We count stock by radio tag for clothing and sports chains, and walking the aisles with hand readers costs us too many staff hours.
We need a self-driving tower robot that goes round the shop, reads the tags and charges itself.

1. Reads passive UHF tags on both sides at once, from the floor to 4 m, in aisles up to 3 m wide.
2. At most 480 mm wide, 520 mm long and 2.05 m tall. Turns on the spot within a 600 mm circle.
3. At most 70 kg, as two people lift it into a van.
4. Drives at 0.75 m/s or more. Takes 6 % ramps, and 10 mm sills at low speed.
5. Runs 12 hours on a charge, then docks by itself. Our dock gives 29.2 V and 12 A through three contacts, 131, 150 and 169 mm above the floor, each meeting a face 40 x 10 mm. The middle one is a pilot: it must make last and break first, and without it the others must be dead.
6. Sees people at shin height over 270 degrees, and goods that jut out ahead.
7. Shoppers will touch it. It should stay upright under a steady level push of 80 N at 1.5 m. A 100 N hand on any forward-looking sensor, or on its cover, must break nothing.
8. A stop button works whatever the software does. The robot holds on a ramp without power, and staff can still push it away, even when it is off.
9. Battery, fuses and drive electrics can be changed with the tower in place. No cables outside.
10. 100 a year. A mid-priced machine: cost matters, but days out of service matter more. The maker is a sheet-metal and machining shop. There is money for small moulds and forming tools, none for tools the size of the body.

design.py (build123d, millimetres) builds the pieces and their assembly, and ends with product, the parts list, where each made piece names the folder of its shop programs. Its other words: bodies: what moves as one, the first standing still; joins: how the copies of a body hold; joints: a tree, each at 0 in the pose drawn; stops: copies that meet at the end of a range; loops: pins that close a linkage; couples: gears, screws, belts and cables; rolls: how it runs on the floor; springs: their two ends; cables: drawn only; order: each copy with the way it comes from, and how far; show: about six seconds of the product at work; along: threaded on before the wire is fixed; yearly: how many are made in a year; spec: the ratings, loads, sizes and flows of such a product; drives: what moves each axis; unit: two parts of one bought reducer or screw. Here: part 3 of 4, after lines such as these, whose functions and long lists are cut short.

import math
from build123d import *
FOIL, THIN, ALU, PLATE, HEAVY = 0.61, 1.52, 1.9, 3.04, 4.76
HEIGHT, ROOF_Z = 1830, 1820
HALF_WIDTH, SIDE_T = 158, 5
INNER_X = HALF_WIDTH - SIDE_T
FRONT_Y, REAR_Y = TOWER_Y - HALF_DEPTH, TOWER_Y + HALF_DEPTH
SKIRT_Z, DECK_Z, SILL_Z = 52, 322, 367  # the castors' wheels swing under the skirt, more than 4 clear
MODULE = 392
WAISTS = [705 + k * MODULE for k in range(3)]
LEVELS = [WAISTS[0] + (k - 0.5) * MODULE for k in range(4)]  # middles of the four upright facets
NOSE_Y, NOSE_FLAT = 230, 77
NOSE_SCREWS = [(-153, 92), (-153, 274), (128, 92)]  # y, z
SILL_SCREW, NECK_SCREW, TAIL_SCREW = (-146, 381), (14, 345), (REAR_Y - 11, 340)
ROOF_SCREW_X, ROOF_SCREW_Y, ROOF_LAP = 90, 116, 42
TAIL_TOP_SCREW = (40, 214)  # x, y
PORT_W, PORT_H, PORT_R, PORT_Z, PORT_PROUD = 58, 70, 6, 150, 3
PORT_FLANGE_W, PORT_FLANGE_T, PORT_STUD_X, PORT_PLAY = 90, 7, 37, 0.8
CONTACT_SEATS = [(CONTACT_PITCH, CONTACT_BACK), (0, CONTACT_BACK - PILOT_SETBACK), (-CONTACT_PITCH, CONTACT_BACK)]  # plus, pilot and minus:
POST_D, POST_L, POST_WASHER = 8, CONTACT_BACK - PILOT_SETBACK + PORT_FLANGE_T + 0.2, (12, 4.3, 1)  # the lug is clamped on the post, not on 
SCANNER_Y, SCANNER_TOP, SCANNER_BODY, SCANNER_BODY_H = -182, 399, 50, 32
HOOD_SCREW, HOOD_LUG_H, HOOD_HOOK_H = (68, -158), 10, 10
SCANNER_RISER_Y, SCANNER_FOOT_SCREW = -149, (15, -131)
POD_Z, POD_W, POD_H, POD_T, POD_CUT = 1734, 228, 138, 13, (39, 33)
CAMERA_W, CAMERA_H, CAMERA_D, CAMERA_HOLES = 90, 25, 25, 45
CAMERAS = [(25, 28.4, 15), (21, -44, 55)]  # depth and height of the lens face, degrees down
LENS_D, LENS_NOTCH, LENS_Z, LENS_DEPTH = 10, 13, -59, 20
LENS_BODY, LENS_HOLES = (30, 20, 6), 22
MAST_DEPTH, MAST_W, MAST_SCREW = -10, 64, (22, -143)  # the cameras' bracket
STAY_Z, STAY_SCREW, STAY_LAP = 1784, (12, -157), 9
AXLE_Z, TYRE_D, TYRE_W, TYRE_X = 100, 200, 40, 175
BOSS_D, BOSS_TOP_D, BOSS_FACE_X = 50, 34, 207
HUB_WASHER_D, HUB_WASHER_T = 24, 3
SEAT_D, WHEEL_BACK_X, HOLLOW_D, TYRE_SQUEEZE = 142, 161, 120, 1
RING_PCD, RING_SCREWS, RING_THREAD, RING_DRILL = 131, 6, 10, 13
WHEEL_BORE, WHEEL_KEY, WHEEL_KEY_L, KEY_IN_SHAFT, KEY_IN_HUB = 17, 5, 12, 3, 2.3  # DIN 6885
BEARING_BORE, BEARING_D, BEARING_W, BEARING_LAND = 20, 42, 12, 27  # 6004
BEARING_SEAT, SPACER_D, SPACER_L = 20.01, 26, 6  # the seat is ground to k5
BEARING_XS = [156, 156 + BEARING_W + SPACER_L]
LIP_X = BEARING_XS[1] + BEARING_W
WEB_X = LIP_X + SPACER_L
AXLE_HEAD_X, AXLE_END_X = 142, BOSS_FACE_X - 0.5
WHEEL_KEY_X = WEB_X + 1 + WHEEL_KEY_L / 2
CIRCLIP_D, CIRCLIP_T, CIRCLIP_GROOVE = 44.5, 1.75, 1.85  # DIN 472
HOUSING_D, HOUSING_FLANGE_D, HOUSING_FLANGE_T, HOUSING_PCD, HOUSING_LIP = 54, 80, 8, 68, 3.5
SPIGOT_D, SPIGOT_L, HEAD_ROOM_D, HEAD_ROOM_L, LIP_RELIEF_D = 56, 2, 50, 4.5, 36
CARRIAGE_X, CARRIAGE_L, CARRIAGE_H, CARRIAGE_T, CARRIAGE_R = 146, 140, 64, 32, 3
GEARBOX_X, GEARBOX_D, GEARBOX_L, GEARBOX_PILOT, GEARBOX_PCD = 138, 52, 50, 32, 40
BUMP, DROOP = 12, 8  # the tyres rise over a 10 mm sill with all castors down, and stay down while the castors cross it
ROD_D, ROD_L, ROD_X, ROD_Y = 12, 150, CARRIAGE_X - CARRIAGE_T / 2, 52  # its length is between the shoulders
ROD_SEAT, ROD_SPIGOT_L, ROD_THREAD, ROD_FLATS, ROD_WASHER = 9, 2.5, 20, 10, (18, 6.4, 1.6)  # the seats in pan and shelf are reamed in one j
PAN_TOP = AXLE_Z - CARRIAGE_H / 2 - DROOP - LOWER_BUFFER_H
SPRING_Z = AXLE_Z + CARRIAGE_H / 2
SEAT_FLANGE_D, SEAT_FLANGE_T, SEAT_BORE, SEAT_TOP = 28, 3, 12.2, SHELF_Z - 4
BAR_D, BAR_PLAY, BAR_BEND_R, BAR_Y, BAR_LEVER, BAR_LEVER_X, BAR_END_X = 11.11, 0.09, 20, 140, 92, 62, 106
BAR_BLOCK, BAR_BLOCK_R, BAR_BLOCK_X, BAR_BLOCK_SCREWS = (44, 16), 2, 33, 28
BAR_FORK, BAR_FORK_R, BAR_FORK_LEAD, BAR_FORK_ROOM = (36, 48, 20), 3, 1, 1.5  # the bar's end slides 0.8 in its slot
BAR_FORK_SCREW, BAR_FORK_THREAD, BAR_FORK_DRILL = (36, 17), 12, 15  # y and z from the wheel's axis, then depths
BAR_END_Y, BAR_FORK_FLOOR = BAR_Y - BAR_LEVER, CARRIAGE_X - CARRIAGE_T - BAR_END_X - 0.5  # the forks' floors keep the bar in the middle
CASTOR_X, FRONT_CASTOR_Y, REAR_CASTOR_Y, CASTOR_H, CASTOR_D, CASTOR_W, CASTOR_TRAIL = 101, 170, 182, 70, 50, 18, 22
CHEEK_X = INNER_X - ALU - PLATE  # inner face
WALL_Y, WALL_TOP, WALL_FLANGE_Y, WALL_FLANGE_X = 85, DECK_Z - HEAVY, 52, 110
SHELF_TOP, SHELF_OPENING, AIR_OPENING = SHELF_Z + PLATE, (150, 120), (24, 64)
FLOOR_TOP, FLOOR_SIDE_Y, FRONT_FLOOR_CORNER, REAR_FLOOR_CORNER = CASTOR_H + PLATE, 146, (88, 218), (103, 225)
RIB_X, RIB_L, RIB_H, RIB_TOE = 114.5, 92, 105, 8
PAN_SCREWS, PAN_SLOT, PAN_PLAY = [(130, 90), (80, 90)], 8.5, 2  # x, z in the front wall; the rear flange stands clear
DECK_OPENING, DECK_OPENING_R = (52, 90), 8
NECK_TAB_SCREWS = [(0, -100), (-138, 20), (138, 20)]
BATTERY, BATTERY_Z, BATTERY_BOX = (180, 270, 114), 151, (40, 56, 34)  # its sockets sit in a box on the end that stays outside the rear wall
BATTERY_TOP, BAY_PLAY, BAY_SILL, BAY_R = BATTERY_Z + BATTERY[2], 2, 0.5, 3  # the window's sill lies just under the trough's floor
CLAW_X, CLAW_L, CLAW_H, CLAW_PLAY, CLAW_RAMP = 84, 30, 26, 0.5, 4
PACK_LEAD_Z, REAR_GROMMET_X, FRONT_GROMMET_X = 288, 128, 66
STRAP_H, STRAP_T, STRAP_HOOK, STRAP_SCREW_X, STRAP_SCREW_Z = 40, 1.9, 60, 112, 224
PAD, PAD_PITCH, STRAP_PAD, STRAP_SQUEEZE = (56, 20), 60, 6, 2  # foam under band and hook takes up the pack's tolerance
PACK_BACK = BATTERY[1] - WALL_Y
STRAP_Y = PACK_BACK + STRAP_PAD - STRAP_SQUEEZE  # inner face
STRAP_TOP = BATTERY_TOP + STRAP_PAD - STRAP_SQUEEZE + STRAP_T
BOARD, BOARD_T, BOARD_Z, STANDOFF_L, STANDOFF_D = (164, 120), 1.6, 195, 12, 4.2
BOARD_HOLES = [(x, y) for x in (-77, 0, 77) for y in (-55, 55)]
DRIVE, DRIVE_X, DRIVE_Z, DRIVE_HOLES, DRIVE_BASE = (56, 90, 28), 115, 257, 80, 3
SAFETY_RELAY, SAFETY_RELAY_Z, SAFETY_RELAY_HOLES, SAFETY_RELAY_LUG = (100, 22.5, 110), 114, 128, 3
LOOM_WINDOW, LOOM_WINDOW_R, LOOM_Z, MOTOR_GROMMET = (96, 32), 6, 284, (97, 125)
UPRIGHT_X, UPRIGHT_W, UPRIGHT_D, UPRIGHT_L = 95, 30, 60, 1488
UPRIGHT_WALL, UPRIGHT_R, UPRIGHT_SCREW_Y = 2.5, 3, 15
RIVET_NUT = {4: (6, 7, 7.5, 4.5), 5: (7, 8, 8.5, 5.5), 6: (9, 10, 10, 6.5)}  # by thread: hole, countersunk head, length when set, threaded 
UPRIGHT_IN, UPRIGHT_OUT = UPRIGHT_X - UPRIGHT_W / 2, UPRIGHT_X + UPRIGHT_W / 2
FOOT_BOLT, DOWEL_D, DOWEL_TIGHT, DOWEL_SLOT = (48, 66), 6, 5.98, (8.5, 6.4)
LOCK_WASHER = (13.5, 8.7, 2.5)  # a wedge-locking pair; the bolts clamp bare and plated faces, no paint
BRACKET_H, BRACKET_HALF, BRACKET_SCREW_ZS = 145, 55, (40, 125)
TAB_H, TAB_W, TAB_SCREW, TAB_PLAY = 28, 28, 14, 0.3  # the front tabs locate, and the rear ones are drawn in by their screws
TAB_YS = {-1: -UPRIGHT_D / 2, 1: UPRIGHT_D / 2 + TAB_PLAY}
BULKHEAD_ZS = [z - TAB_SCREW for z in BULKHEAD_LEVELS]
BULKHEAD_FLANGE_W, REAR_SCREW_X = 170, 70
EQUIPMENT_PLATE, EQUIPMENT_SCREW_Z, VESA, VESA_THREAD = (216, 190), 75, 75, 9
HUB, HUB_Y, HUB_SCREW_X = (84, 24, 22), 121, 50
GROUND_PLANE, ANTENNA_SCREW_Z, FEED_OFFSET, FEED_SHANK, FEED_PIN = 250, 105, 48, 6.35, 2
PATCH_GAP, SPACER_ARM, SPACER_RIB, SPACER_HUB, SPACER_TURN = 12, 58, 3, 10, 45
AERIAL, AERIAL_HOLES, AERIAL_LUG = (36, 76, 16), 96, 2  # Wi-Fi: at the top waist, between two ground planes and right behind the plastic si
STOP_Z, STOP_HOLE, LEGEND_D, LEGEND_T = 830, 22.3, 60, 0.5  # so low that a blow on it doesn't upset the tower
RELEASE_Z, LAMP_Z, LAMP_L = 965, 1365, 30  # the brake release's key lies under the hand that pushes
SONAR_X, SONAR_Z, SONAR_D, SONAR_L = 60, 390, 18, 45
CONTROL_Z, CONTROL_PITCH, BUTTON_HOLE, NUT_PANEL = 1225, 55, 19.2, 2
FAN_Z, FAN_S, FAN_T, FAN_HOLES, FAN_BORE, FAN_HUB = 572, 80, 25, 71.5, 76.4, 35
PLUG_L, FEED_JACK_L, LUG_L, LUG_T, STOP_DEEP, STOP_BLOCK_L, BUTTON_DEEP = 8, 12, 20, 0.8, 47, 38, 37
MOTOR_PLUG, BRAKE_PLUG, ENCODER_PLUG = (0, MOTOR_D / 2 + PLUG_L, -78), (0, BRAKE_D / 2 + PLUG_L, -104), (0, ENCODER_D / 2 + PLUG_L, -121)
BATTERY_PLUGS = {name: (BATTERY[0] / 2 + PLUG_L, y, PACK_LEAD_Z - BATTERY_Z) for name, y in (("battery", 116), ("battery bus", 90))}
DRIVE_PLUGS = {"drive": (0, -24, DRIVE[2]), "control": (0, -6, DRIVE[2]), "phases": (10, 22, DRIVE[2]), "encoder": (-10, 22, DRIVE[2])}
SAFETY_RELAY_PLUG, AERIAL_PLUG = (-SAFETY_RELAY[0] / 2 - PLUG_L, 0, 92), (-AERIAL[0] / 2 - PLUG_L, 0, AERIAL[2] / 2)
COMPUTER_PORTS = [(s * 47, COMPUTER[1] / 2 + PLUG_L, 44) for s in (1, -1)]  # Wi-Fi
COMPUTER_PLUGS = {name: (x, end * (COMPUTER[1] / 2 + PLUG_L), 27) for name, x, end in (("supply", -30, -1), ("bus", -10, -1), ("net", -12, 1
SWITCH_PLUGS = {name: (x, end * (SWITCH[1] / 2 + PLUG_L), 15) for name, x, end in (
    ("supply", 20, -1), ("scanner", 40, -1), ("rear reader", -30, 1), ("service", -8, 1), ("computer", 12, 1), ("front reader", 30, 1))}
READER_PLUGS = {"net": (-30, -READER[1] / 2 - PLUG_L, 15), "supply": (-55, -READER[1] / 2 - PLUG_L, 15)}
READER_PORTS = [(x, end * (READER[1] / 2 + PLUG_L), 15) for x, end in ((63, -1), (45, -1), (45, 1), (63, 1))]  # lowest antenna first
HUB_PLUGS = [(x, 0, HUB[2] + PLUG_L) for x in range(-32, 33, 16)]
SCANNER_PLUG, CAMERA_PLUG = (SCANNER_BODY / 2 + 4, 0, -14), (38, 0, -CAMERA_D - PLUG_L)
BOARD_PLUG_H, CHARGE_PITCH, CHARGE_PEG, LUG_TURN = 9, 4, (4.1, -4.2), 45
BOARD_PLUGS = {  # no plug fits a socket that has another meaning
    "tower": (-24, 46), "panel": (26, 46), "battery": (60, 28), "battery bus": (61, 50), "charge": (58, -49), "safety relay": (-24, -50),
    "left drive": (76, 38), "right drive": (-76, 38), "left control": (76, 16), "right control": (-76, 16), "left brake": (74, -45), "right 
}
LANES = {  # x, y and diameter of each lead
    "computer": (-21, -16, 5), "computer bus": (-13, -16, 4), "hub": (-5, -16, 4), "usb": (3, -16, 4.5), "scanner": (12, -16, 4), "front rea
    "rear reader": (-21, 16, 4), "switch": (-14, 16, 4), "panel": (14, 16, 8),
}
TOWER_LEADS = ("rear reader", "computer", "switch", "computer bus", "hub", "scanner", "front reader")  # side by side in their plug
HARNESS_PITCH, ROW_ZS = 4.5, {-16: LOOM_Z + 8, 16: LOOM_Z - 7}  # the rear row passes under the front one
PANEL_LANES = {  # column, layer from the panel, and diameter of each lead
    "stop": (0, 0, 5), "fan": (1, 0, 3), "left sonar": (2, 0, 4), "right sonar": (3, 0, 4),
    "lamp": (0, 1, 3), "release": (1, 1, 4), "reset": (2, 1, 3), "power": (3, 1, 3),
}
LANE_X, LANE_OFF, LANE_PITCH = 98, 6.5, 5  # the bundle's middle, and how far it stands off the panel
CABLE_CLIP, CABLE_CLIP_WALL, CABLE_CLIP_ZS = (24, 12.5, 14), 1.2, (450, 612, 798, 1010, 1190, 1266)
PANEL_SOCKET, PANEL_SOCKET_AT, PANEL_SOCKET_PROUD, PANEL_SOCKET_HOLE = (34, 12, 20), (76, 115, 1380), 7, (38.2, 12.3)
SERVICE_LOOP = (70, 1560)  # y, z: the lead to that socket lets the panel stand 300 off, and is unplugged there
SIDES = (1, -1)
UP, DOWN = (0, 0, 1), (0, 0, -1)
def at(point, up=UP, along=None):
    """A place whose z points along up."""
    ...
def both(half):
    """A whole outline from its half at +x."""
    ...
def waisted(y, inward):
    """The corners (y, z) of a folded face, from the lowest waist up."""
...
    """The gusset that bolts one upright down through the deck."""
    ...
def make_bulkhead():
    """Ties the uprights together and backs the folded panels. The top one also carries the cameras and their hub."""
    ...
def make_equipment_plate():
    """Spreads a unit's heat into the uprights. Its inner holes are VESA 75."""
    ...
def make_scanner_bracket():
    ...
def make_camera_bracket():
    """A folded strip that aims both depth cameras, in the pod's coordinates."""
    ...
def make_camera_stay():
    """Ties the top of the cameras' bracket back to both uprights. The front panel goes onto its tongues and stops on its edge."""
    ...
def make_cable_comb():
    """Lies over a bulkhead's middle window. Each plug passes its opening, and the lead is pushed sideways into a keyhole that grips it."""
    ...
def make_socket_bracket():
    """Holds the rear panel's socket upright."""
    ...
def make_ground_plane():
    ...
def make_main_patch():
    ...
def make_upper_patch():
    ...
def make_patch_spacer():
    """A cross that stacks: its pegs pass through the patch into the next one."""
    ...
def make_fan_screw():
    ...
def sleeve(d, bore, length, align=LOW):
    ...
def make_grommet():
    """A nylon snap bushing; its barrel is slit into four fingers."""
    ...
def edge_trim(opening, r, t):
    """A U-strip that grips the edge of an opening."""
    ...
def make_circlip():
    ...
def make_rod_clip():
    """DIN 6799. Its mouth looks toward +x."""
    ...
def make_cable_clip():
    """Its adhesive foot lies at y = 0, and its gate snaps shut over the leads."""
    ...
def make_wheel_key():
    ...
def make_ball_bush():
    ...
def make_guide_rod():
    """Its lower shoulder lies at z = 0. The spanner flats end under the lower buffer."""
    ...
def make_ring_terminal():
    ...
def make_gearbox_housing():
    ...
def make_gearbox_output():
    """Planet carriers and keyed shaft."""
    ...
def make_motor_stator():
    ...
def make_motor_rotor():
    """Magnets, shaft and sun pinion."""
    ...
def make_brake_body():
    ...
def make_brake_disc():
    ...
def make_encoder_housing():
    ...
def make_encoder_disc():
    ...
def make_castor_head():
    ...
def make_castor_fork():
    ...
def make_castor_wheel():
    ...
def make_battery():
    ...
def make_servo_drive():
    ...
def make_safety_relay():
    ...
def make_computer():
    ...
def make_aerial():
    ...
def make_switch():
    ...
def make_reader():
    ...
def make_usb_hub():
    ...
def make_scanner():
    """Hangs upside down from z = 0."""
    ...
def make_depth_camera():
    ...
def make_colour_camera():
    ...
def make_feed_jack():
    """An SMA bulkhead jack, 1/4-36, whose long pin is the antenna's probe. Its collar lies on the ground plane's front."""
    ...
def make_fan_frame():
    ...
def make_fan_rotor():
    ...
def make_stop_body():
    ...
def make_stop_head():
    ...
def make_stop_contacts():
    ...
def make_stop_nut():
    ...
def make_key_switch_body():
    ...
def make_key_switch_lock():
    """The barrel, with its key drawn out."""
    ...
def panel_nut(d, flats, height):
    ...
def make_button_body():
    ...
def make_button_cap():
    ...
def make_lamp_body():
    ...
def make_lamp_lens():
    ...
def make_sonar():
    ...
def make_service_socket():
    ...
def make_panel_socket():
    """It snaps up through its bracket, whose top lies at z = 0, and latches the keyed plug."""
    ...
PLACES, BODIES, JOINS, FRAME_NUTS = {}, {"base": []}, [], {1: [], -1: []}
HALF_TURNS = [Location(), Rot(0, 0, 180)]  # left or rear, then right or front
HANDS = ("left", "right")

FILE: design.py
CASTORS = {f"{end} {hand}": (s * CASTOR_X, y) for end, y in (("front", -FRONT_CASTOR_Y), ("rear", REAR_CASTOR_Y)) for hand, s in zip(HANDS, SIDES)}
GEAR_MOTORS = {hand: at((s * GEARBOX_X, 0, AXLE_Z), (s, 0, 0), (0, 0, s)) for hand, s in zip(HANDS, SIDES)}  # their sockets face forward
ROLL_BAR = Pos(0, BAR_Y, AXLE_Z)
POD = at((0, FRONT_Y, POD_Z), (0, -1, 0), (1, 0, 0))
PORT = at((0, ALU - NOSE_Y, PORT_Z), (0, -1, 0), (1, 0, 0))
SCANNER = Pos(0, SCANNER_Y, SCANNER_TOP)
DEPTH_CAMERAS = [POD * Location(camera_plane(*camera)) for camera in CAMERAS]
COLOUR_CAMERA = POD * Pos(0, LENS_Z, MAST_DEPTH)
USB_HUB = Pos(0, HUB_Y, BULKHEAD_ZS[-1] + ALU)
POWER_BOARD = at((0, -WALL_Y - STANDOFF_L, BOARD_Z), (0, -1, 0), (1, 0, 0))
SERVO_DRIVES = [at((s * DRIVE_X, -WALL_Y - PLATE, DRIVE_Z), (0, -1, 0), (-1, 0, 0)) for s in SIDES]
STOP_RELAY = at((0, -WALL_Y - PLATE, SAFETY_RELAY_Z), (0, -1, 0), (1, 0, 0))
AERIALS = [at((s * UPRIGHT_OUT, 0, WAISTS[2]), (s, 0, 0), (0, 1, 0)) for s in SIDES]
PACK = Pos(0, PACK_BACK - BATTERY[1] / 2, BATTERY_Z)
LUGS = [PORT * at((0, y, floor - POST_L - POST_WASHER[2]), DOWN, (1, math.tan(math.radians(LUG_TURN)), 0)) for y, floor in CONTACT_SEATS]
ANTENNAS = [at((UPRIGHT_OUT, 0, z), (1, 0, 0), (0, 1, 0)) for z in LEVELS]
EQUIPMENT = {name: turn * at((0, -UPRIGHT_D / 2 - PLATE, z), (0, -1, 0), (1, 0, 0))
             for names, z in zip((("computer", "switch"), ("front reader", "rear reader")), WAISTS) for name, turn in zip(names, HALF_TURNS)}
CONTROLS = {name: at((x, REAR_Y + proud, z), (0, 1, 0), (-1, 0, 0)) for name, x, z, proud in (
    ("stop", 0, STOP_Z, LEGEND_T), ("power", 0, CONTROL_Z, 0), ("reset", CONTROL_PITCH, CONTROL_Z, 0), ("service", -CONTROL_PITCH, CONTROL_Z, 0),
    ("release", 0, RELEASE_Z, 0), ("lamp", 0, LAMP_Z, 0), ("left sonar", SONAR_X, SONAR_Z, 0), ("right sonar", -SONAR_X, SONAR_Z, 0))}
BUTTONS = ("power", "reset")
FAN = at((0, REAR_Y - ALU, FAN_Z), (0, -1, 0), (1, 0, 0))


def point(place, local=(0, 0, 0)):
    return (place * Pos(*local)).position


def heading(place, local=UP):
    return [round(v, 4) for v in point(place, local) - place.position]


def on_axle(x):
    """A place on the left wheel's axis: z looks outward, y up."""
    return at((x, 0, AXLE_Z), (1, 0, 0), (0, 1, 0))


def ring(place, diameter, count, start=0):
    return [place * Rot(0, 0, start + 360 * k / count) * Pos(diameter / 2, 0, 0) for k in range(count)]


def corners(place, width, height, z=0, up=UP, along=None):
    return [place * at((s * width / 2, k * height / 2, z), up, along) for s in SIDES for k in SIDES]


def last(name):
    return f"{name}-{len(PLACES[name])}"


def book(name, place, body="base"):
    PLACES.setdefault(name, []).append(place)
    BODIES.setdefault(body, []).append(last(name))
    return last(name)


def fit(name, *places, body="base", way=UP, travel=40, into=None, by="press"):
    """Books copies of a piece and gives the steps that bring them in, each along its own way."""
    steps = {}
    for place in places:
        steps.setdefault(tuple(heading(place, way)), []).append(book(name, place, body))
        if into:
            JOINS.append([last(name), last(into), by])
    return [{"put": copies, "from": list(way), "travel": travel} for way, copies in steps.items()]


def fit_unit(parts, place, way=UP, travel=60):
    """The parts of a bought unit, each with its body, go in together."""
    return [{"put": [book(name, place, body) for name, body in parts.items()], "from": heading(place, way), "travel": travel}]


def aside(name, steps, way, travel):
    """A group that is built on the bench and then brought in."""
    return [{"group": name, "steps": steps}, {"put": [f"@{name}"], "from": list(way), "travel": travel}]


def frame_screws(d, length, clamped, places):
    """Screws into the uprights. The places of their rivet nuts wait in FRAME_NUTS."""
    for place in places:
        FRAME_NUTS[1 if place.position.X > 0 else -1].append((d, place * Pos(0, 0, -clamped)))
    return fit(f"Button screw M{d}x{length}", *places, travel=length + 5)


def flange_nuts(host, screws):
    """Nuts behind the flanges that the side panels are screwed to."""
    return fit("Clinch nut M4", *[at((s * (INNER_X - ALU), y, z), (-s, 0, 0)) for s in SIDES for y, z in screws], travel=5, into=host)


def on_wall(k, points, inside=False):
    """Places (x, z) on a face of the rear (k = 1) or front wall: z looks away from it."""
    return [at((x, k * (WALL_Y if inside else WALL_Y + PLATE), z), (0, -k if inside else k, 0), (1, 0, 0)) for x, z in points]

def chassis():
    steps, trims = fit("Electronics shelf", Location()), []
    for turn, k, piece in zip(HALF_TURNS, SIDES, ("Chassis half", "Front chassis half")):
        half = fit(piece, turn, into="Electronics shelf", by="weld")
        half += fit("Castor rib", *[turn * at((s * RIB_X - PLATE / 2, WALL_Y + PLATE, FLOOR_TOP), (1, 0, 0), (0, 1, 0)) for s in SIDES],
                    way=(1, 0, 0), travel=RIB_L, into=piece, by="weld")
        half += fit("Weld nut M8", *[turn * at((x, y, WALL_TOP - PLATE), DOWN) for x, y in both([FOOT_BOLT])], into=piece, by="weld")
        if k > 0:
            half += fit("Clinch nut M5", *on_wall(k, both([(STRAP_SCREW_X, STRAP_SCREW_Z)]), inside=True), into=piece)
            half += fit("Clinch nut M5", *[at((x, y, CASTOR_H), DOWN) for x, y in BAR_SCREWS], into=piece)
            grommets = [(REAR_GROMMET_X, PACK_LEAD_Z)]
        else:
            half += fit("Battery claw", *[at((s * CLAW_X - PLATE / 2, -WALL_Y, BATTERY_TOP), (1, 0, 0), (0, 1, 0)) for s in SIDES], way=(1, 0, 0), into=piece, by="weld")
            half += fit("Clinch nut M4", *on_wall(k, DRIVE_SCREWS + SAFETY_RELAY_SCREWS, inside=True), into=piece)
            half += fit("Standoff M3x12", *[POWER_BOARD * Pos(x, y, -STANDOFF_L) for x, y in BOARD_HOLES], way=DOWN, into=piece)
            grommets = [(FRONT_GROMMET_X, PACK_LEAD_Z), *both([MOTOR_GROMMET])]
        trims += fit("Grommet", *on_wall(k, grommets), travel=10, into=piece, by="snap")
        steps += aside(piece.lower(), half, (0, k, 0), 80)
    for s, hand in zip(SIDES, HANDS):
        cheek = fit("Chassis cheek", at((s * (CHEEK_X + PLATE / 2) - PLATE / 2, 0, 0), (1, 0, 0), (0, 1, 0)), into="Electronics shelf", by="weld")
        JOINS.extend([last("Chassis cheek"), last(piece), "weld"] for piece in ("Chassis half", "Front chassis half"))
        cheek += fit("Clinch nut M4", *[at((s * CHEEK_X, y, z), (-s, 0, 0)) for y, z in NOSE_SCREWS], into="Chassis cheek")
        steps += aside(f"{hand} cheek", cheek, (s, 0, 0), 40)
    return steps + trims + fit("Window trim", on_wall(-1, [(0, LOOM_Z)])[0] * Pos(0, 0, -PLATE), travel=10)


def drive_unit(turn, hand):
    carriage, wheel, rotor = f"{hand} carriage", f"{hand} wheel", f"{hand} rotor"
    face, out = turn * on_axle(CARRIAGE_X), heading(turn, (1, 0, 0))
    spindle = fit("Axle", turn * on_axle(AXLE_HEAD_X), body=wheel)
    for x in BEARING_XS:
        if x != BEARING_XS[0]:
            spindle += fit("Axle spacer", turn * on_axle(x - SPACER_L), body=wheel)
        spindle += fit_unit({"Bearing inner ring": wheel, "Bearing outer ring": carriage}, turn * on_axle(x))
        JOINS.append([last("Bearing inner ring"), last("Axle"), "press"])
    housing = fit("Bearing housing", face, body=carriage) + aside(f"{hand} spindle", spindle, heading(face, DOWN), 70)
    housing += fit("Circlip", turn * on_axle(BEARING_XS[0] - CIRCLIP_T), body=carriage, way=DOWN, into="Bearing housing", by="snap")
    steps = fit("Carriage", face, body=carriage)
    steps += fit("Ball bush", *[turn * Pos(ROD_X, k * ROD_Y, AXLE_Z - CARRIAGE_H / 2) for k in SIDES], body=carriage, way=DOWN, travel=65,
                 into="Carriage", by="glue")
    fork = at((out[0] * (CARRIAGE_X - CARRIAGE_T), BAR_END_Y, AXLE_Z), heading(face, DOWN), (0, 1, 0))
    steps += fit("Bar fork", fork, body=carriage)
    steps += fit("Cap screw M5x30", *[fork * Pos(BAR_FORK_SCREW[0] - BAR_END_Y, k * BAR_FORK_SCREW[1], BAR_FORK[2]) for k in SIDES], body=carriage)
    steps += fit_unit({"Gearbox housing": carriage, "Motor stator": carriage, "Motor rotor": rotor, "Brake body": carriage,
                       "Brake disc": rotor, "Encoder housing": carriage, "Encoder disc": rotor}, GEAR_MOTORS[hand], way=DOWN)
    steps[-1]["put"].append(book("Gearbox output", turn * on_axle(GEARBOX_X), wheel))  # turned to the axle's slot
    steps += fit("Cap screw M5x16", *ring(face * Pos(0, 0, -SPIGOT_L), GEARBOX_PCD, 4), body=carriage)
    steps += aside(f"{hand} housing", housing, out, 40)
    steps += fit("Cap screw M5x20", *ring(face * Pos(0, 0, HOUSING_FLANGE_T), HOUSING_PCD, 4, 45), body=carriage)
    return aside(f"{hand} drive unit", steps, UP, ROD_L)


def undercarriage():
    def on_rods(z, up=UP):
        return [turn * at((ROD_X, k * ROD_Y, z), up) for turn in HALF_TURNS for k in SIDES]

    def rod_screws(z, up):
        return fit("Rod washer", *on_rods(z, up), travel=10) + fit("Button screw M6x20", *[p * Pos(0, 0, ROD_WASHER[2]) for p in on_rods(z, up)], travel=25)

    steps = fit("Belly pan", Location())
    steps += fit("Clinch nut M5", *[p * Pos(0, 0, PLATE) for p in on_wall(-1, both(PAN_SCREWS), inside=True)], into="Belly pan")
    JOINS.extend([f"{end} buffer-{n}", f"Guide rod-{n}", "press"] for end in ("Lower", "Upper") for n in range(1, 5))
    steps += fit("Guide rod", *on_rods(PAN_TOP)) + rod_screws(PAN_TOP - PLATE, DOWN)
    steps += fit("Lower buffer", *on_rods(PAN_TOP), travel=ROD_L + 5)
    for turn, hand in zip(HALF_TURNS, HANDS):
        steps += drive_unit(turn, hand)
    steps += fit("Upper buffer", *on_rods(SPRING_Z + BUMP), travel=70) + fit("Wheel spring", *on_rods(SPRING_Z), travel=70)
    steps += fit("Spring seat", *on_rods(SEAT_TOP, DOWN), way=DOWN, travel=70)
    JOINS.extend([f"Rod clip-{n}", f"Guide rod-{n}", "snap"] for n in range(1, 5))
    steps += fit("Rod clip", *on_rods(SEAT_TOP), way=(-1, 0, 0), travel=20)  # each seat is pressed down by hand for it
    steps = aside("undercarriage", steps, DOWN, 170) + rod_screws(SHELF_TOP, UP)
    return steps + fit("Button screw M5x10", *on_wall(-1, both(PAN_SCREWS)), travel=15)


def anti_roll_bar():
    """It slides in from behind with its blocks round it, until its ends lie in the forks."""
    steps = fit("Anti-roll bar", ROLL_BAR, body="roll bar")
    for up in (UP, DOWN):
        steps += fit("Bar block", *[ROLL_BAR * at((s * BAR_BLOCK_X, 0, 0), up, (0, 1, 0)) for s in SIDES], way=DOWN, travel=20)
    return aside("roll bar", steps, (0, 1, 0), 190) + fit("Cap screw M5x60", *[Pos(x, y, 2 * AXLE_Z - FLOOR_TOP) for x, y in BAR_SCREWS], travel=65)


def castors():
    steps = []
    for name, (x, y) in CASTORS.items():
        place = at((x, y, CASTOR_H), UP, (0, 1, 0))
        steps += fit_unit({"Castor head": "base", "Castor fork": f"{name} fork", "Castor wheel": f"{name} castor"}, place, way=DOWN)
    return steps + fit("Lock nut M10", *[Pos(x, y, CASTOR_H + PLATE) for x, y in CASTORS.values()], travel=15)


def road_wheel(turn, hand):
    body, back = f"{hand} wheel", turn * on_axle(WHEEL_BACK_X - PLATE)
    wheel = fit("Wheel", turn * on_axle(WEB_X), body=body) + fit("Tyre", turn * on_axle(TYRE_X), body=body, way=DOWN, travel=50)
    wheel += fit("Tyre ring", back, body=body, way=DOWN)
    wheel += fit("Button screw M4x10", *ring(back * at((0, 0, 0), DOWN, (1, 0, 0)), RING_PCD, RING_SCREWS), body=body)
    steps = fit("Axle spacer", turn * on_axle(LIP_X), body=body)
    steps += fit("Wheel key", turn * on_axle(WHEEL_KEY_X) * at((WHEEL_BORE / 2 - KEY_IN_SHAFT, 0, 0), (1, 0, 0), UP), body=body)
    steps += aside(f"{hand} road wheel", wheel, heading(back), 70) + fit("Hub washer", turn * on_axle(BOSS_FACE_X), body=body)
    return steps + fit("Button screw M6x16", turn * on_axle(BOSS_FACE_X + HUB_WASHER_T), body=body)  # the key takes the torque


def base_electrics():
    """All of it goes in, and comes out, level under the deck with the tower in place."""
    steps = fit("Servo drive", *SERVO_DRIVES, travel=150) + fit("Safety relay", STOP_RELAY, travel=150)
    steps += fit("Button screw M4x10", *[p * Pos(0, 0, DRIVE_BASE) for p in on_wall(-1, DRIVE_SCREWS)],
                 *[p * Pos(0, 0, SAFETY_RELAY_LUG) for p in on_wall(-1, SAFETY_RELAY_SCREWS)], travel=150)
    steps += fit("Power board", POWER_BOARD, travel=150) + fit("Button screw M3x6", *[POWER_BOARD * Pos(x, y, BOARD_T) for x, y in BOARD_HOLES], travel=15)
    strap = fit("Battery strap", Location())
    pads = [at((k * PAD_PITCH, STRAP_Y, STRAP_SCREW_Z), (0, -1, 0), (1, 0, 0)) for k in (-1, 0, 1)]
    strap += fit("Battery pad", *pads, at((0, PACK_BACK - 1 - PAD[1] / 2, STRAP_TOP - STRAP_T), DOWN, (1, 0, 0)), into="Battery strap", by="glue")
    steps += fit("Battery pack", PACK, way=(0, 1, 0), travel=320) + aside("strap", strap, (0, 1, 0), 150)
    return steps + fit("Button screw M5x10", *[p * Pos(0, 0, STRAP_T) for p in on_wall(1, both([(STRAP_SCREW_X, STRAP_SCREW_Z)]))], travel=150)


def deck():
    steps = fit("Deck", Pos(0, 0, WALL_TOP)) + fit("Dowel", *[Pos(s * FOOT_BOLT[0], 0, WALL_TOP) for s in SIDES], into="Deck")
    steps += fit("Edge trim", Pos(0, 0, WALL_TOP), travel=10)
    steps += aside("neck wall", fit("Neck wall", Location()) + flange_nuts("Neck wall", [NECK_SCREW]), UP, 30)
    steps += fit("Button screw M4x8", *[Pos(x, y, DECK_Z + ALU) for x, y in NECK_TAB_SCREWS], travel=15)
    return aside("deck", steps, UP, 40)


def antenna(place):
    """The jack is soldered to the main patch on the bench, away from the plastic spacers."""
    main, upper = THIN + PATCH_GAP, THIN + 2 * PATCH_GAP + FOIL
    fed = fit("Main patch", place * Pos(0, 0, main)) + fit("Feed jack", place * Pos(-FEED_OFFSET, 0, THIN), way=DOWN, into="Main patch", by="solder")
    steps = fit("Ground plane", place) + fit("Stud M4x35", place, way=DOWN, into="Ground plane")
    steps += fit("Patch spacer", place * Pos(0, 0, THIN) * Rot(0, 0, SPACER_TURN)) + aside(f"feed {len(PLACES['Feed jack'])}", fed, heading(place), 50)
    steps += fit("Feed jack nut", place * Pos(-FEED_OFFSET, 0, NUT_PANEL), way=DOWN)
    steps += fit("Patch spacer", place * Pos(0, 0, main + FOIL) * Rot(0, 0, SPACER_TURN)) + fit("Upper patch", place * Pos(0, 0, upper))
    steps += fit("Lock nut M4", place * Pos(0, 0, upper + FOIL), travel=15)
    screws = corners(place, 2 * UPRIGHT_SCREW_Y, 2 * ANTENNA_SCREW_Z, THIN, along=(0, 1, 0))
    return aside(f"antenna {len(PLACES['Ground plane'])}", steps, heading(place), 40) + frame_screws(4, 12, THIN, screws)


def equipment(name, piece):
    place = EQUIPMENT[name]
    steps = fit("Equipment plate", place * Pos(0, 0, -PLATE)) + fit(piece, place) + fit("Button screw M4x10", *corners(place, VESA, VESA, -PLATE, DOWN))
    return aside(name, steps, heading(place), 100) + frame_screws(5, 16, PLATE, corners(place, 2 * UPRIGHT_X, 2 * EQUIPMENT_SCREW_Z, along=(0, 1, 0)))


def cameras():
    steps = fit("Camera bracket", POD)
    steps += fit("Clinch nut M4", *[at((x, y, STAY_Z - ALU), DOWN) for x, y in both([STAY_SCREW])], travel=5, into="Camera bracket")
    for piece, place, holes, back in (*[("Depth camera", p, CAMERA_HOLES, CAMERA_D) for p in DEPTH_CAMERAS], ("Colour camera", COLOUR_CAMERA, LENS_HOLES, 0)):
        steps += fit(piece, place, way=(1, 0, 0), travel=90) + fit("Button screw M3x6", *[place * at((s * holes / 2, 0, -back - ALU), DOWN) for s in SIDES], travel=10)
    top = BULKHEAD_ZS[-1] + ALU
    steps = aside("cameras", steps, UP, 100) + fit("Button screw M4x8", *[Pos(x, y, top + ALU) for x, y in both([MAST_SCREW])], travel=10)
    steps += fit("Camera stay", Location()) + fit("Button screw M4x8", *[Pos(x, y, STAY_Z + ALU) for x, y in both([STAY_SCREW])], travel=10)
    steps += frame_screws(5, 16, ALU, [at((s * UPRIGHT_X, -UPRIGHT_D / 2 - ALU, STAY_Z + TAB_SCREW), (0, -1, 0), UP) for s in SIDES])
    return steps + fit("USB hub", USB_HUB) + fit("Button screw M4x8", *[USB_HUB * Pos(s * HUB_SCREW_X, 0, 2) for s in SIDES], travel=10)


def bulkheads():
    steps = []
    for n, z in enumerate(BULKHEAD_ZS, 1):
        nuts = [at((s * REAR_SCREW_X, REAR_Y - 2 * ALU, z + TAB_SCREW), (0, -1, 0)) for s in SIDES]
        nuts += [at((x, FRONT_Y + 2 * ALU, level), (0, 1, 0)) for x, level in FRONT_SCREWS if level == z + TAB_SCREW]
        if z == BULKHEAD_ZS[-1]:
            nuts += [at((x, y, z), DOWN) for x, y in both([MAST_SCREW, (HUB_SCREW_X, HUB_Y)])]
        bulkhead = fit("Bulkhead", Pos(0, 0, z)) + fit("Clinch nut M4", *nuts, travel=10, into="Bulkhead")
        steps += aside(f"bulkhead {n}", bulkhead + fit("Cable comb", Pos(0, 0, z + ALU), into="Bulkhead", by="glue"), (-1, 0, 0), 60)
    return steps


def tower_floor():
    floor = SILL_Z + ALU
    steps = fit("Tower floor", Location()) + flange_nuts("Tower floor", [SILL_SCREW])
    steps += fit("Clinch nut M4", *[at((x, FRONT_Y + 2 * ALU, z), (0, 1, 0)) for x, z in FRONT_SCREWS[:2]],
                 *[at((x, y, SILL_Z), DOWN) for x, y in both([HOOD_SCREW, SCANNER_FOOT_SCREW])], travel=5, into="Tower floor")
    scanner = fit("Scanner bracket", Location()) + fit("Scanner", SCANNER, way=DOWN)
    scanner += fit("Button screw M3x8", *[SCANNER * Pos(x, y, PLATE) for x, y in SCANNER_SCREWS])
    steps += aside("scanner", scanner, UP, 60) + fit("Button screw M4x8", *[Pos(x, y, floor + PLATE) for x, y in both([SCANNER_FOOT_SCREW])])
    steps += fit("Scanner hood", Pos(0, FRONT_Y, SILL_Z), way=(0, -1, 0), travel=70)
    steps += fit("Button screw M4x12", *[Pos(x, y, SILL_Z + HOOD_LUG_H) for x, y in both([HOOD_SCREW])])
    screws = [at((s * UPRIGHT_X, -UPRIGHT_D / 2 - ALU, SILL_Z + TAB_SCREW), (0, -1, 0), UP) for s in SIDES]
    return aside("tower floor", steps, (0, -1, 0), 260) + frame_screws(5, 16, ALU, screws)


def tower():
    """The frame is built on the bench, lowered on its dowels and bolted; then its floor slides in."""
    ties = bulkheads()
    fittings = []
    for k, y in TAB_YS.items():
        heads = [at((s * UPRIGHT_X, y + k * ALU, z + ALU - TAB_SCREW), (0, k, 0), UP) for z in BULKHEAD_ZS for s in SIDES]
        fittings += frame_screws(5, 16, abs(y) + ALU - UPRIGHT_D / 2, heads)
    for name, piece in zip(EQUIPMENT, ("Computer", "Ethernet switch", "RFID reader", "RFID reader")):
        fittings += equipment(name, piece)
    fittings += cameras()
    for turn in HALF_TURNS:
        for place in ANTENNAS:
            fittings += antenna(turn * place)
    fittings += fit("Wi-Fi aerial", *AERIALS)
    fittings += frame_screws(4, 12, AERIAL_LUG, [place * Pos(0, k * AERIAL_HOLES / 2, AERIAL_LUG) for place in AERIALS for k in SIDES])
    floor, posts = tower_floor(), []
    for turn, s, hand in zip(HALF_TURNS, SIDES, HANDS):
        foot = turn * Pos(0, 0, DECK_Z)
        screws = frame_screws(6, 20, HEAVY, [foot * at((UPRIGHT_IN - HEAVY, k * UPRIGHT_SCREW_Y, z), (-1, 0, 0), UP) for k in SIDES for z in BRACKET_SCREW_ZS])
        post = fit("Upright", foot * Pos(UPRIGHT_X, 0, 0))
        for d in RIVET_NUT:
            post += fit(f"Rivet nut M{d}", *[place for size, place in FRAME_NUTS[s] if size == d], travel=20, into="Upright", by="crimp")
        posts.append(aside(f"{hand} upright", post + fit("Neck bracket", foot, way=(-1, 0, 0)) + screws, (s, 0, 0), 80))
    bolts = fit("Lock washer M8", *[Pos(x, y, DECK_Z + HEAVY) for x, y in FOOT_BOLTS], travel=10)
    bolts += fit("Cap screw M8x25", *[Pos(x, y, DECK_Z + HEAVY + LOCK_WASHER[2]) for x, y in FOOT_BOLTS], travel=30)
    return aside("tower", posts[0] + ties + posts[1] + fittings, UP, 80) + bolts + floor


def rear_panel():
    steps = fit("Rear panel", Location()) + flange_nuts("Rear panel", REAR_FLANGE_SCREWS)
    steps += fit("Clinch nut M4", *[at((s * ROOF_SCREW_X, ROOF_SCREW_Y, ROOF_Z - 2 * ALU), DOWN) for s in SIDES], into="Rear panel")
    steps += fit("Stud M4x10", *[at((x, REAR_Y, z), (0, -1, 0)) for x, z in SOCKET_STUDS], way=DOWN, into="Rear panel")
    stop = CONTROLS["stop"]
    steps += fit("Stop legend", stop * Pos(0, 0, -LEGEND_T)) + fit_unit({"Stop body": "base", "Stop head": "stop head"}, stop)
    steps += fit("Stop nut", stop * Pos(0, 0, NUT_PANEL - LEGEND_T - ALU), way=DOWN) + fit("Stop contacts", stop, way=DOWN)
    for name in BUTTONS:
        title = name.capitalize()
        steps += fit_unit({f"{title} button body": "base", f"{title} button cap": f"{name} button"}, CONTROLS[name])
        steps += fit(f"{title} button nut", CONTROLS[name] * Pos(0, 0, NUT_PANEL - ALU), way=DOWN)
    release = CONTROLS["release"]
    steps += fit_unit({"Key switch body": "base", "Key switch lock": "release lock"}, release)
    steps += fit("Key switch nut", release * Pos(0, 0, NUT_PANEL - ALU), way=DOWN) + fit("Key switch contacts", release, way=DOWN)
    steps += fit("Service socket", CONTROLS["service"], travel=50) + fit("Service socket nut", CONTROLS["service"] * Pos(0, 0, NUT_PANEL - ALU), way=DOWN)
    steps += fit_unit({"Lamp body": "base", "Lamp lens": "base"}, CONTROLS["lamp"]) + fit("Lamp nut", CONTROLS["lamp"] * Pos(0, 0, NUT_PANEL - ALU), way=DOWN)
    JOINS.append([last("Lamp lens"), last("Lamp body"), "press"])
    sonars = [CONTROLS[f"{hand} sonar"] for hand in HANDS]
    steps += fit("Sonar", *sonars, travel=50) + fit("Sonar nut", *[place * Pos(0, 0, NUT_PANEL - ALU) for place in sonars], way=DOWN, travel=50)
    steps += fit_unit({"Fan frame": "base", "Fan rotor": "fan rotor"}, FAN) + fit("Fan screw", *corners(FAN, FAN_HOLES, FAN_HOLES, -ALU, DOWN))
    bracket = fit("Socket bracket", Location()) + fit("Panel socket", Pos(*PANEL_SOCKET_AT), way=DOWN, travel=15, into="Socket bracket", by="snap")
    steps += aside("panel socket", bracket, (0, -1, 0), 30) + fit("Lock nut M4", *[at((x, REAR_Y - 2 * ALU, z), (0, -1, 0)) for x, z in SOCKET_STUDS], travel=15)
    steps += fit("Cable clip", *[Pos(LANE_X, REAR_Y - ALU, z) for z in CABLE_CLIP_ZS], way=(0, -1, 0), into="Rear panel", by="glue")
    return aside("rear panel", steps, (0, 1, 0), 120) + fit("Flanged screw M4x10", *[at((x, REAR_Y, z), (0, 1, 0)) for x, z in REAR_SCREWS])


def front_panel():
    steps = fit("Front panel", Location()) + flange_nuts("Front panel", FRONT_FLANGE_SCREWS)
    pod = fit("Camera pod", POD)
    for n, (x, y) in enumerate(POD_SCREWS, 1):
        boss = fit("Pod boss", POD * Pos(x, y, 0), into="Camera pod", by="glue") + fit("Insert M3x4", POD * at((x, y, 0), DOWN), into="Pod boss")
        pod += aside(f"pod boss {n}", boss, heading(POD, DOWN), 20)
    steps += aside("pod", pod, heading(POD), 30)
    steps += fit("Button screw M3x6", *[POD * at((x, y, -ALU), DOWN) for x, y in POD_SCREWS])
    return aside("front panel", steps, (0, -1, 0), 340) + fit(
        "Flanged screw M4x10", *[at((x, FRONT_Y, z), (0, -1, 0)) for x, z in FRONT_SCREWS], *[Pos(s * ROOF_SCREW_X, ROOF_SCREW_Y, ROOF_Z) for s in SIDES])


def noses():
    port = fit("Port block", PORT)
    port += fit("Charge contact", *[PORT * Pos(0, y, floor) for y, floor in CONTACT_SEATS])
    port += fit("Post washer", *[lug * Pos(0, 0, -POST_WASHER[2]) for lug in LUGS])
    port += fit("Ring terminal", *LUGS) + fit("Button screw M4x8", *[lug * Pos(0, 0, LUG_T) for lug in LUGS])
    front = fit("Front nose", Location()) + fit("Stud M4x15", *[PORT * at((s * PORT_STUD_X, 0, ALU), DOWN) for s in SIDES], way=DOWN, into="Front nose")
    front += aside("charge port", port, (0, 1, 0), 40) + fit("Lock nut M4", *[PORT * at((s * PORT_STUD_X, 0, -PORT_FLANGE_T), DOWN) for s in SIDES])
    rear = fit("Rear nose", Location())
    rear += fit("Clinch nut M4", *[at((x, y, WALL_TOP - ALU), DOWN) for x, y in both([TAIL_TOP_SCREW])], into="Rear nose")
    steps = aside("front nose", front, (0, -1, 0), 110) + aside("rear nose", rear, (0, 1, 0), 130)
    return steps + fit("Button screw M4x10", *[Pos(x, y, DECK_Z) for x, y in both([TAIL_TOP_SCREW])])


def side_panels():
    steps = []
    for s in SIDES:
        steps += fit("Side panel", at((s * (INNER_X + SIDE_T / 2) - SIDE_T / 2, 0, 0), (1, 0, 0), (0, 1, 0)), way=(0, 0, s), travel=70)
        for length, screws in ((10, [p for p in SIDE_SCREWS if p not in NOSE_SCREWS]), (12, NOSE_SCREWS)):
            steps += fit(f"Flanged screw M4x{length}", *[at((s * HALF_WIDTH, y, z), (s, 0, 0)) for y, z in screws])
    return steps


ORDER = [*chassis(), *undercarriage(), *anti_roll_bar(), *castors(), *road_wheel(HALF_TURNS[0], HANDS[0]), *road_wheel(HALF_TURNS[1], HANDS[1]),
         *deck(), *tower(), *rear_panel(), *front_panel(), *base_electrics(), *noses(), *side_panels()]


# ---------------------------------------------------------------- cables

LOOP_Y, SLACK_LOOP = -145, (-180, 255)  # the leads turn ahead of the board; the charge leads' loop (y, z) lets the nose come off
MOTOR_LOOP_Z, NET_LOOP = 62, (84, 1150, 1262)  # the motors' leads hang in a loop; the service lead's loop (y, bottom, top) follows the rear panel


def cable(d, route, finish="black rubber", ends_on="base"):
    """A cable along a route of corners, each rounded to four diameters or as far as its legs allow. Its last two bends move with its end."""
    route = [Vector(p) for p in route]
    ways = [(b - a).normalized() for a, b in zip(route, route[1:])]
    needs = [0, *[4 * d * math.tan(math.radians(a.get_angle(b)) / 2) for a, b in zip(ways, ways[1:])], 0]
    shares = [min(1, 0.98 * (b - a).length / (na + nb + 1e-6)) for a, b, na, nb in zip(route, route[1:], needs, needs[1:])]
    marks = [(route[0], ways[0])]
    for k in range(1, len(ways)):
        reach = needs[k] * min(shares[k - 1], shares[k])
        marks += [(route[k] - ways[k - 1] * reach, ways[k - 1]), (route[k] + ways[k] * reach, ways[k])]
    marks.append((route[-1], ways[-1]))
    bodies = ["base" if k < len(marks) - 5 else ends_on for k in range(len(marks))]
    return {"d": d, "finish": finish, "through": [[body, [round(v, 2) for v in p], [round(v, 3) for v in way]] for body, (p, way) in zip(bodies, marks)]}


def socket(place, local, facing, length):
    """The last leg of a route, into a socket."""
    return [point(place, Vector(local) + Vector(facing) * length), point(place, local)]


def edge_socket(unit, local, length):
    return socket(EQUIPMENT[unit], local, (0, math.copysign(1, local[1]), 0), length)


def from_board(plug, y=LOOP_Y, shift=0):
    """The first leg of a route, forward out of a plug on the power board."""
    u, v = BOARD_PLUGS[plug]
    start = point(POWER_BOARD, (u + shift, v, BOARD_T + BOARD_PLUG_H))
    return [start, Vector(start.X, y, start.Z)]


def to_drive(drive, plug, y=LOOP_Y):
    end = point(drive, DRIVE_PLUGS[plug])
    return [Vector(end.X, y, end.Z), end]


def up_the_duct(lead, tail, finish="black rubber"):
    """From the tower's plug through the wall's window and up its lane, to the height where the tail begins."""
    x, y, d = LANES[lead]
    head, z = from_board("tower", shift=HARNESS_PITCH * (TOWER_LEADS.index(lead) - (len(TOWER_LEADS) - 1) / 2)), ROW_ZS[y]
    return cable(d, [*head, (head[0].X, LOOP_Y, z), (head[0].X, 10 - WALL_Y, z), (x, y, z), (x, y, Vector(tail[0]).Z), *tail], finish)


def scanner_tail(s):
    x, _, z = SCANNER_PLUG
    return [(s * 52, -95, 420), (s * 52, -135, SCANNER_TOP + z), *socket(SCANNER, (s * x, 0, z), (s, 0, 0), 52 - x)]


def battery_cables():
    cables = []
    for plug, d, shift, y, finish in (("battery", 8, 3, LOOP_Y - 10, "red rubber"), ("battery bus", 4, -4.5, LOOP_Y + 15, "grey rubber")):
        front, rear, end = FRONT_GROMMET_X + shift, REAR_GROMMET_X + shift, point(PACK, BATTERY_PLUGS[plug])
        across = [(front, y), (front, 30 - WALL_Y), (rear, WALL_Y - 30), (rear, end.Y)]
        cables.append(cable(d, [*from_board(plug, y), *[(*p, PACK_LEAD_Z) for p in across], end], finish))
    return cables


def drive_cables():
    cables = []
    for s, hand, drive in zip(SIDES, HANDS, SERVO_DRIVES):
        cables.append(cable(5, [*from_board(f"{hand} drive"), *to_drive(drive, "drive")], "red rubber"))
        cables.append(cable(5, [*from_board(f"{hand} control"), *to_drive(drive, "control")], "grey rubber"))
        for head, d, (dx, dz), y, local, finish in ((to_drive(drive, "phases", LOOP_Y - 10)[::-1], 6, (4, 2), -60, MOTOR_PLUG, "orange rubber"),
                                                    (to_drive(drive, "encoder", LOOP_Y + 10)[::-1], 4, (-4, 4), -64, ENCODER_PLUG, "grey rubber"),
                                                    (from_board(f"{hand} brake", LOOP_Y + 20), 3, (-3, -4.5), -70, BRAKE_PLUG, "grey rubber")):
            x, z, end = s * (MOTOR_GROMMET[0] + dx), MOTOR_GROMMET[1] + dz, point(GEAR_MOTORS[hand], local)
            across = [(x, y, z), (x, y, MOTOR_LOOP_Z), (end.X, y, MOTOR_LOOP_Z)] if local == MOTOR_PLUG else [(x, y, z), (end.X, y, z)]
            cables.append(cable(d, [*head, (x, head[1].Y, z), *across, (end.X, y, end.Z), end], finish, f"{hand} carriage"))
    return cables


def base_cables():
    head, tail = from_board("safety relay"), socket(STOP_RELAY, SAFETY_RELAY_PLUG, (-1, 0, 0), 30)
    cables = [*battery_cables(), *drive_cables(), cable(7, [*head, (tail[0].X, LOOP_Y, head[0].Z), *tail], "yellow rubber")]
    for k, lug, colour in zip((-1, 0, 1), LUGS, ("red", "white", "black")):
        head = from_board("charge", SLACK_LOOP[0], k * CHARGE_PITCH)
        tail = socket(lug, (LUG_L, 0, 2.5), (1, 0, 0), head[0].X / math.cos(math.radians(LUG_TURN)) - LUG_L)
        cables.append(cable(3, [*head, (head[0].X, *SLACK_LOOP), (tail[0].X, tail[0].Y, SLACK_LOOP[1]), *tail], f"{colour} rubber"))
    return cables

def tower_supply():
    return [
        up_the_duct("computer", edge_socket("computer", COMPUTER_PLUGS["supply"], 60)),
        up_the_duct("computer bus", edge_socket("computer", COMPUTER_PLUGS["bus"], 60), "grey rubber"),
        up_the_duct("scanner", scanner_tail(1)),
        up_the_duct("switch", edge_socket("switch", SWITCH_PLUGS["supply"], 60)),
        up_the_duct("front reader", edge_socket("front reader", READER_PLUGS["supply"], 60)),
        up_the_duct("rear reader", [(LANES["rear reader"][0], 75, BULKHEAD_ZS[1] + 45), *edge_socket("rear reader", READER_PLUGS["supply"], 60)]),
        up_the_duct("hub", socket(USB_HUB, HUB_PLUGS[0], UP, 40)),
    ]


def panel_lead():
    """One lead of 22 cores from the board, up the duct and over the service loop into the rear panel's socket."""
    (x, y, d), (loop_y, loop_z), head = LANES["panel"], SERVICE_LOOP, from_board("panel")
    high, low = ROW_ZS.values()
    duct = [(head[0].X, LOOP_Y, high), (head[0].X, 5 - WALL_Y, high), (head[0].X, -40, low), (x, y, low), (x, y, loop_z)]
    return cable(d, [*head, *duct, (PANEL_SOCKET_AT[0], loop_y, loop_z), *socket(Pos(*PANEL_SOCKET_AT), (0, 0, PANEL_SOCKET_PROUD), UP, 35)], "grey rubber")


def panel_harness():
    """Each lead leaves its unit forward, or the fan downward, crosses to its lane and follows the panel's folds up to the socket."""
    def behind(name, deep, length):
        return socket(CONTROLS[name], (0, 0, -deep), DOWN, length)[::-1]

    heads = {"stop": behind("stop", STOP_DEEP, 25), "release": behind("release", STOP_DEEP, 25), "lamp": behind("lamp", LAMP_L, 15),
             "power": behind("power", BUTTON_DEEP, 26), "reset": behind("reset", BUTTON_DEEP, 14),
             "left sonar": behind("left sonar", SONAR_L, 20), "right sonar": behind("right sonar", SONAR_L, 30),
             "fan": socket(FAN, (0, 0.2 - FAN_S / 2, FAN_T / 2), (0, -1, 0), 16)[::-1]}
    cables = []
    for name, (column, layer, d) in PANEL_LANES.items():
        head, dx, dy = heads[name], (column - 1.5) * LANE_PITCH, (0.5 - layer) * LANE_PITCH
        tail = socket(Pos(*PANEL_SOCKET_AT), (dx, dy, PANEL_SOCKET_PROUD - PANEL_SOCKET[2]), DOWN, 17)
        x, y, start, top = LANE_X + dx, REAR_Y - ALU - LANE_OFF + dy, head[1].Z + 25, BULKHEAD_ZS[2] + TAB_H + 8
        if name == "lamp":  # it stands beside the socket
            between = [(tail[0].X / 2, head[1].Y, LAMP_Z), (tail[0].X / 2, tail[0].Y, top), (tail[0].X, tail[0].Y, top)]
        else:
            between = [(x, head[1].Y, head[1].Z), (x, y, start), *[(x, *p) for p in waisted(y, -1) if start < p[1] < top], (x, y, top), tail[0]]
        cables.append(cable(d, [*head, *between, tail[1]], "yellow rubber" if name == "stop" else "black rubber"))
    return cables


def tower_signals():
    def from_switch(plug, length):
        return edge_socket("switch", SWITCH_PLUGS[plug], length)[::-1]

    usb = edge_socket("computer", COMPUTER_PLUGS["usb"], 65)[::-1]
    to_hub = socket(USB_HUB, HUB_PLUGS[1], UP, 55)
    service, (y, low, high) = point(CONTROLS["service"], (0, 0, -BUTTON_DEEP)), NET_LOOP
    slack = [(service.X + dx, y, z) for dx, z in ((40, BULKHEAD_ZS[1] - 25), (40, high), (-40, high), (-40, low), (0, low), (0, service.Z))]
    nets = [
        [*from_switch("scanner", 217), *scanner_tail(-1)],
        [*from_switch("computer", 55), *edge_socket("computer", COMPUTER_PLUGS["net"], 40)],
        [*from_switch("front reader", 70), *edge_socket("front reader", READER_PLUGS["net"], 171)],
        [from_switch("rear reader", 1)[0], point(EQUIPMENT["rear reader"], READER_PLUGS["net"])],
        [*from_switch("service", 30), *slack, service],
    ]
    cables = [cable(5, route, "blue rubber") for route in nets]
    x, y, d = LANES["usb"]
    cables.append(cable(d, [*usb, (x, y, usb[1].Z), (x, y, to_hub[0].Z), *to_hub]))
    for place, plug in zip(DEPTH_CAMERAS, HUB_PLUGS[2:]):
        head = socket(place, CAMERA_PLUG, DOWN, 30)[::-1]
        cables.append(cable(4.5, [*head, *socket(USB_HUB, plug, UP, head[1].Z - point(USB_HUB, plug).Z)]))
    head = socket(COLOUR_CAMERA, (LENS_BODY[0] / 2, 0, LENS_BODY[2] / 2), (1, 0, 0), 28)[::-1]
    return [*cables, cable(3, [*head, *socket(USB_HUB, HUB_PLUGS[4], UP, head[1].Z - point(USB_HUB, HUB_PLUGS[4]).Z)])]


def coaxial_leads():
    cables = []
    for port, place in zip(READER_PORTS, ANTENNAS):
        start, jack = point(EQUIPMENT["front reader"], port), point(place, (-FEED_OFFSET, 0, THIN - FEED_JACK_L))
        way, corner = math.copysign(1, port[1]), Vector(start.X, jack.Y, jack.Z)
        detour = [start + (0, 0, 20 * way), start + (0, -16, 60 * way), corner + (0, -16, -75 * way), corner + (0, 0, -35 * way)]
        route = [start, *(detour if (jack - start).length > MODULE else []), corner, jack]  # the far leads pass outside the near ones
        cables += [cable(5, [point(turn, p) for p in route]) for turn in HALF_TURNS]
    for port, place in zip(COMPUTER_PORTS, AERIALS):
        start, jack = point(EQUIPMENT["computer"], port), point(place, AERIAL_PLUG)
        cables.append(cable(5, [start, (start.X, start.Y, jack.Z), (jack.X, start.Y, jack.Z), jack]))
    return cables


def placed(name, piece):
    return [place * piece for place in PLACES[name]]


if __name__ == "__main__":
    assembly = Compound(children=[
        *placed("Side panel", make_side_panel()),  # Side panel
        *placed("Front panel", make_front_panel()),  # Front panel
        *placed("Rear panel", make_rear_panel()),  # Rear panel
        *placed("Front nose", make_front_nose()),  # Front nose
        *placed("Rear nose", make_rear_nose()),  # Rear nose
        *placed("Deck", make_deck()),  # Deck
        *placed("Neck wall", make_neck_wall()),  # Neck wall
        *placed("Tower floor", make_tower_floor()),  # Tower floor
        *placed("Scanner hood", make_scanner_hood()),  # Scanner hood
        *placed("Camera pod", make_camera_pod()),  # Camera pod
        *placed("Pod boss", make_pod_boss()),  # Pod boss
        *placed("Port block", make_port_block()),  # Port block
        *placed("Charge contact", make_charge_contact()),  # Charge contact
        *placed("Wheel", make_wheel()),  # Wheel
        *placed("Hub washer", make_hub_washer()),  # Hub washer
        *placed("Tyre ring", make_tyre_ring()),  # Tyre ring
        *placed("Axle", make_axle()),  # Axle
        *placed("Axle spacer", make_axle_spacer()),  # Axle spacer
        *placed("Bearing housing", make_bearing_housing()),  # Bearing housing
        *placed("Carriage", make_carriage()),  # Carriage
        *placed("Wheel spring", make_wheel_spring()),  # Wheel spring
        *placed("Spring seat", make_spring_seat()),  # Spring seat
        *placed("Lower buffer", make_lower_buffer()),  # Lower buffer
        *placed("Upper buffer", make_upper_buffer()),  # Upper buffer
        *placed("Anti-roll bar", make_anti_roll_bar()),  # Anti-roll bar
        *placed("Bar block", make_bar_block()),  # Bar block
        *placed("Bar fork", make_bar_fork()),  # Bar fork
        *placed("Chassis half", make_chassis_half()),  # Chassis half
        *placed("Front chassis half", make_front_chassis_half()),  # Front chassis half
        *placed("Castor rib", make_castor_rib()),  # Castor rib
        *placed("Chassis cheek", make_chassis_cheek()),  # Chassis cheek
        *placed("Electronics shelf", make_electronics_shelf()),  # Electronics shelf
        *placed("Battery claw", make_battery_claw()),  # Battery claw
        *placed("Belly pan", make_belly_pan()),  # Belly pan
        *placed("Battery strap", make_battery_strap()),  # Battery strap
        *placed("Battery pad", make_battery_pad()),  # Battery pad
        *placed("Power board", make_power_board()),  # Power board
        *placed("Upright", make_upright()),  # Upright
        *placed("Neck bracket", make_neck_bracket()),  # Neck bracket
        *placed("Bulkhead", make_bulkhead()),  # Bulkhead
        *placed("Equipment plate", make_equipment_plate()),  # Equipment plate
        *placed("Scanner bracket", make_scanner_bracket()),  # Scanner bracket
        *placed("Camera bracket", make_camera_bracket()),  # Camera bracket
        *placed("Camera stay", make_camera_stay()),  # Camera stay
        *placed("Cable comb", make_cable_comb()),  # Cable comb
        *placed("Socket bracket", make_socket_bracket()),  # Socket bracket
        *placed("Ground plane", make_ground_plane()),  # Ground plane
        *placed("Main patch", make_main_patch()),  # Main patch
        *placed("Upper patch", make_upper_patch()),  # Upper patch
        *placed("Patch spacer", make_patch_spacer()),  # Patch spacer
        *placed("Tyre", make_tyre()),  # Tyre
        *placed("Gearbox housing", make_gearbox_housing()),  # Gearbox housing
        *placed("Gearbox output", make_gearbox_output()),  # Gearbox output
        *placed("Motor stator", make_motor_stator()),  # Motor stator
        *placed("Motor rotor", make_motor_rotor()),  # Motor rotor
        *placed("Brake body", make_brake_body()),  # Brake body
        *placed("Brake disc", make_brake_disc()),  # Brake disc
        *placed("Encoder housing", make_encoder_housing()),  # Encoder housing
        *placed("Encoder disc", make_encoder_disc()),  # Encoder disc
        *placed("Guide rod", make_guide_rod()),  # Guide rod
        *placed("Ball bush", make_ball_bush()),  # Ball bush
        *placed("Circlip", make_circlip()),  # Circlip
        *placed("Rod clip", make_rod_clip()),  # Rod clip
        *placed("Wheel key", make_wheel_key()),  # Wheel key
        *placed("Castor head", make_castor_head()),  # Castor head
        *placed("Castor fork", make_castor_fork()),  # Castor fork
        *placed("Castor wheel", make_castor_wheel()),  # Castor wheel
        *placed("Servo drive", make_servo_drive()),  # Servo drive
        *placed("Safety relay", make_safety_relay()),  # Safety relay
        *placed("Computer", make_computer()),  # Computer
        *placed("Wi-Fi aerial", make_aerial()),  # Wi-Fi aerial
        *placed("USB hub", make_usb_hub()),  # USB hub
        *placed("Scanner", make_scanner()),  # Scanner
        *placed("Depth camera", make_depth_camera()),  # Depth camera
        *placed("Colour camera", make_colour_camera()),  # Colour camera
        *placed("Feed jack", make_feed_jack()),  # Feed jack
        *placed("Feed jack nut", panel_nut(FEED_SHANK, 8, 2)),  # Feed jack nut
        *placed("Fan frame", make_fan_frame()),  # Fan frame
        *placed("Fan rotor", make_fan_rotor()),  # Fan rotor
        *placed("Fan screw", make_fan_screw()),  # Fan screw
        *placed("Stop body", make_stop_body()),  # Stop body
        *placed("Stop head", make_stop_head()),  # Stop head
        *placed("Stop contacts", make_stop_contacts()),  # Stop contacts
        *placed("Service socket", make_service_socket()),  # Service socket
        *placed("Panel socket", make_panel_socket()),  # Panel socket
        *placed("Cable clip", make_cable_clip()),  # Cable clip
        *placed("Ring terminal", make_ring_terminal()),  # Ring terminal
        *placed("Grommet", make_grommet()),  # Grommet
        *placed("Edge trim", edge_trim(DECK_OPENING, DECK_OPENING_R, HEAVY)),  # Edge trim
        *placed("Window trim", edge_trim(LOOM_WINDOW, LOOM_WINDOW_R, PLATE)),  # Window trim
        *placed("Battery pack", make_battery()),  # Battery pack
        *placed("Ethernet switch", make_switch()),  # Ethernet switch
        *placed("RFID reader", make_reader()),  # RFID reader
        *placed("Stop nut", make_stop_nut()),  # Stop nut
        *placed("Stop legend", sleeve(LEGEND_D, STOP_HOLE, LEGEND_T)),  # Stop legend
        *placed("Service socket nut", panel_nut(22, 27, 4)),  # Service socket nut
        *placed("Power button body", make_button_body()),  # Power button body
        *placed("Power button cap", make_button_cap()),  # Power button cap
        *placed("Power button nut", panel_nut(19, 22, 3)),  # Power button nut
        *placed("Reset button body", make_button_body()),  # Reset button body
        *placed("Reset button cap", make_button_cap()),  # Reset button cap
        *placed("Reset button nut", panel_nut(19, 22, 3)),  # Reset button nut
        *placed("Key switch body", make_key_switch_body()),  # Key switch body
        *placed("Key switch lock", make_key_switch_lock()),  # Key switch lock
        *placed("Key switch nut", make_stop_nut()),  # Key switch nut
        *placed("Key switch contacts", make_stop_contacts()),  # Key switch contacts
        *placed("Lamp body", make_lamp_body()),  # Lamp body
        *placed("Lamp lens", make_lamp_lens()),  # Lamp lens
        *placed("Lamp nut", panel_nut(22, 25, 3)),  # Lamp nut
        *placed("Sonar", make_sonar()),  # Sonar
        *placed("Sonar nut", panel_nut(SONAR_D, 24, 4)),  # Sonar nut
        *placed("Bearing inner ring", sleeve(BEARING_LAND, BEARING_BORE, BEARING_W)),  # Bearing inner ring
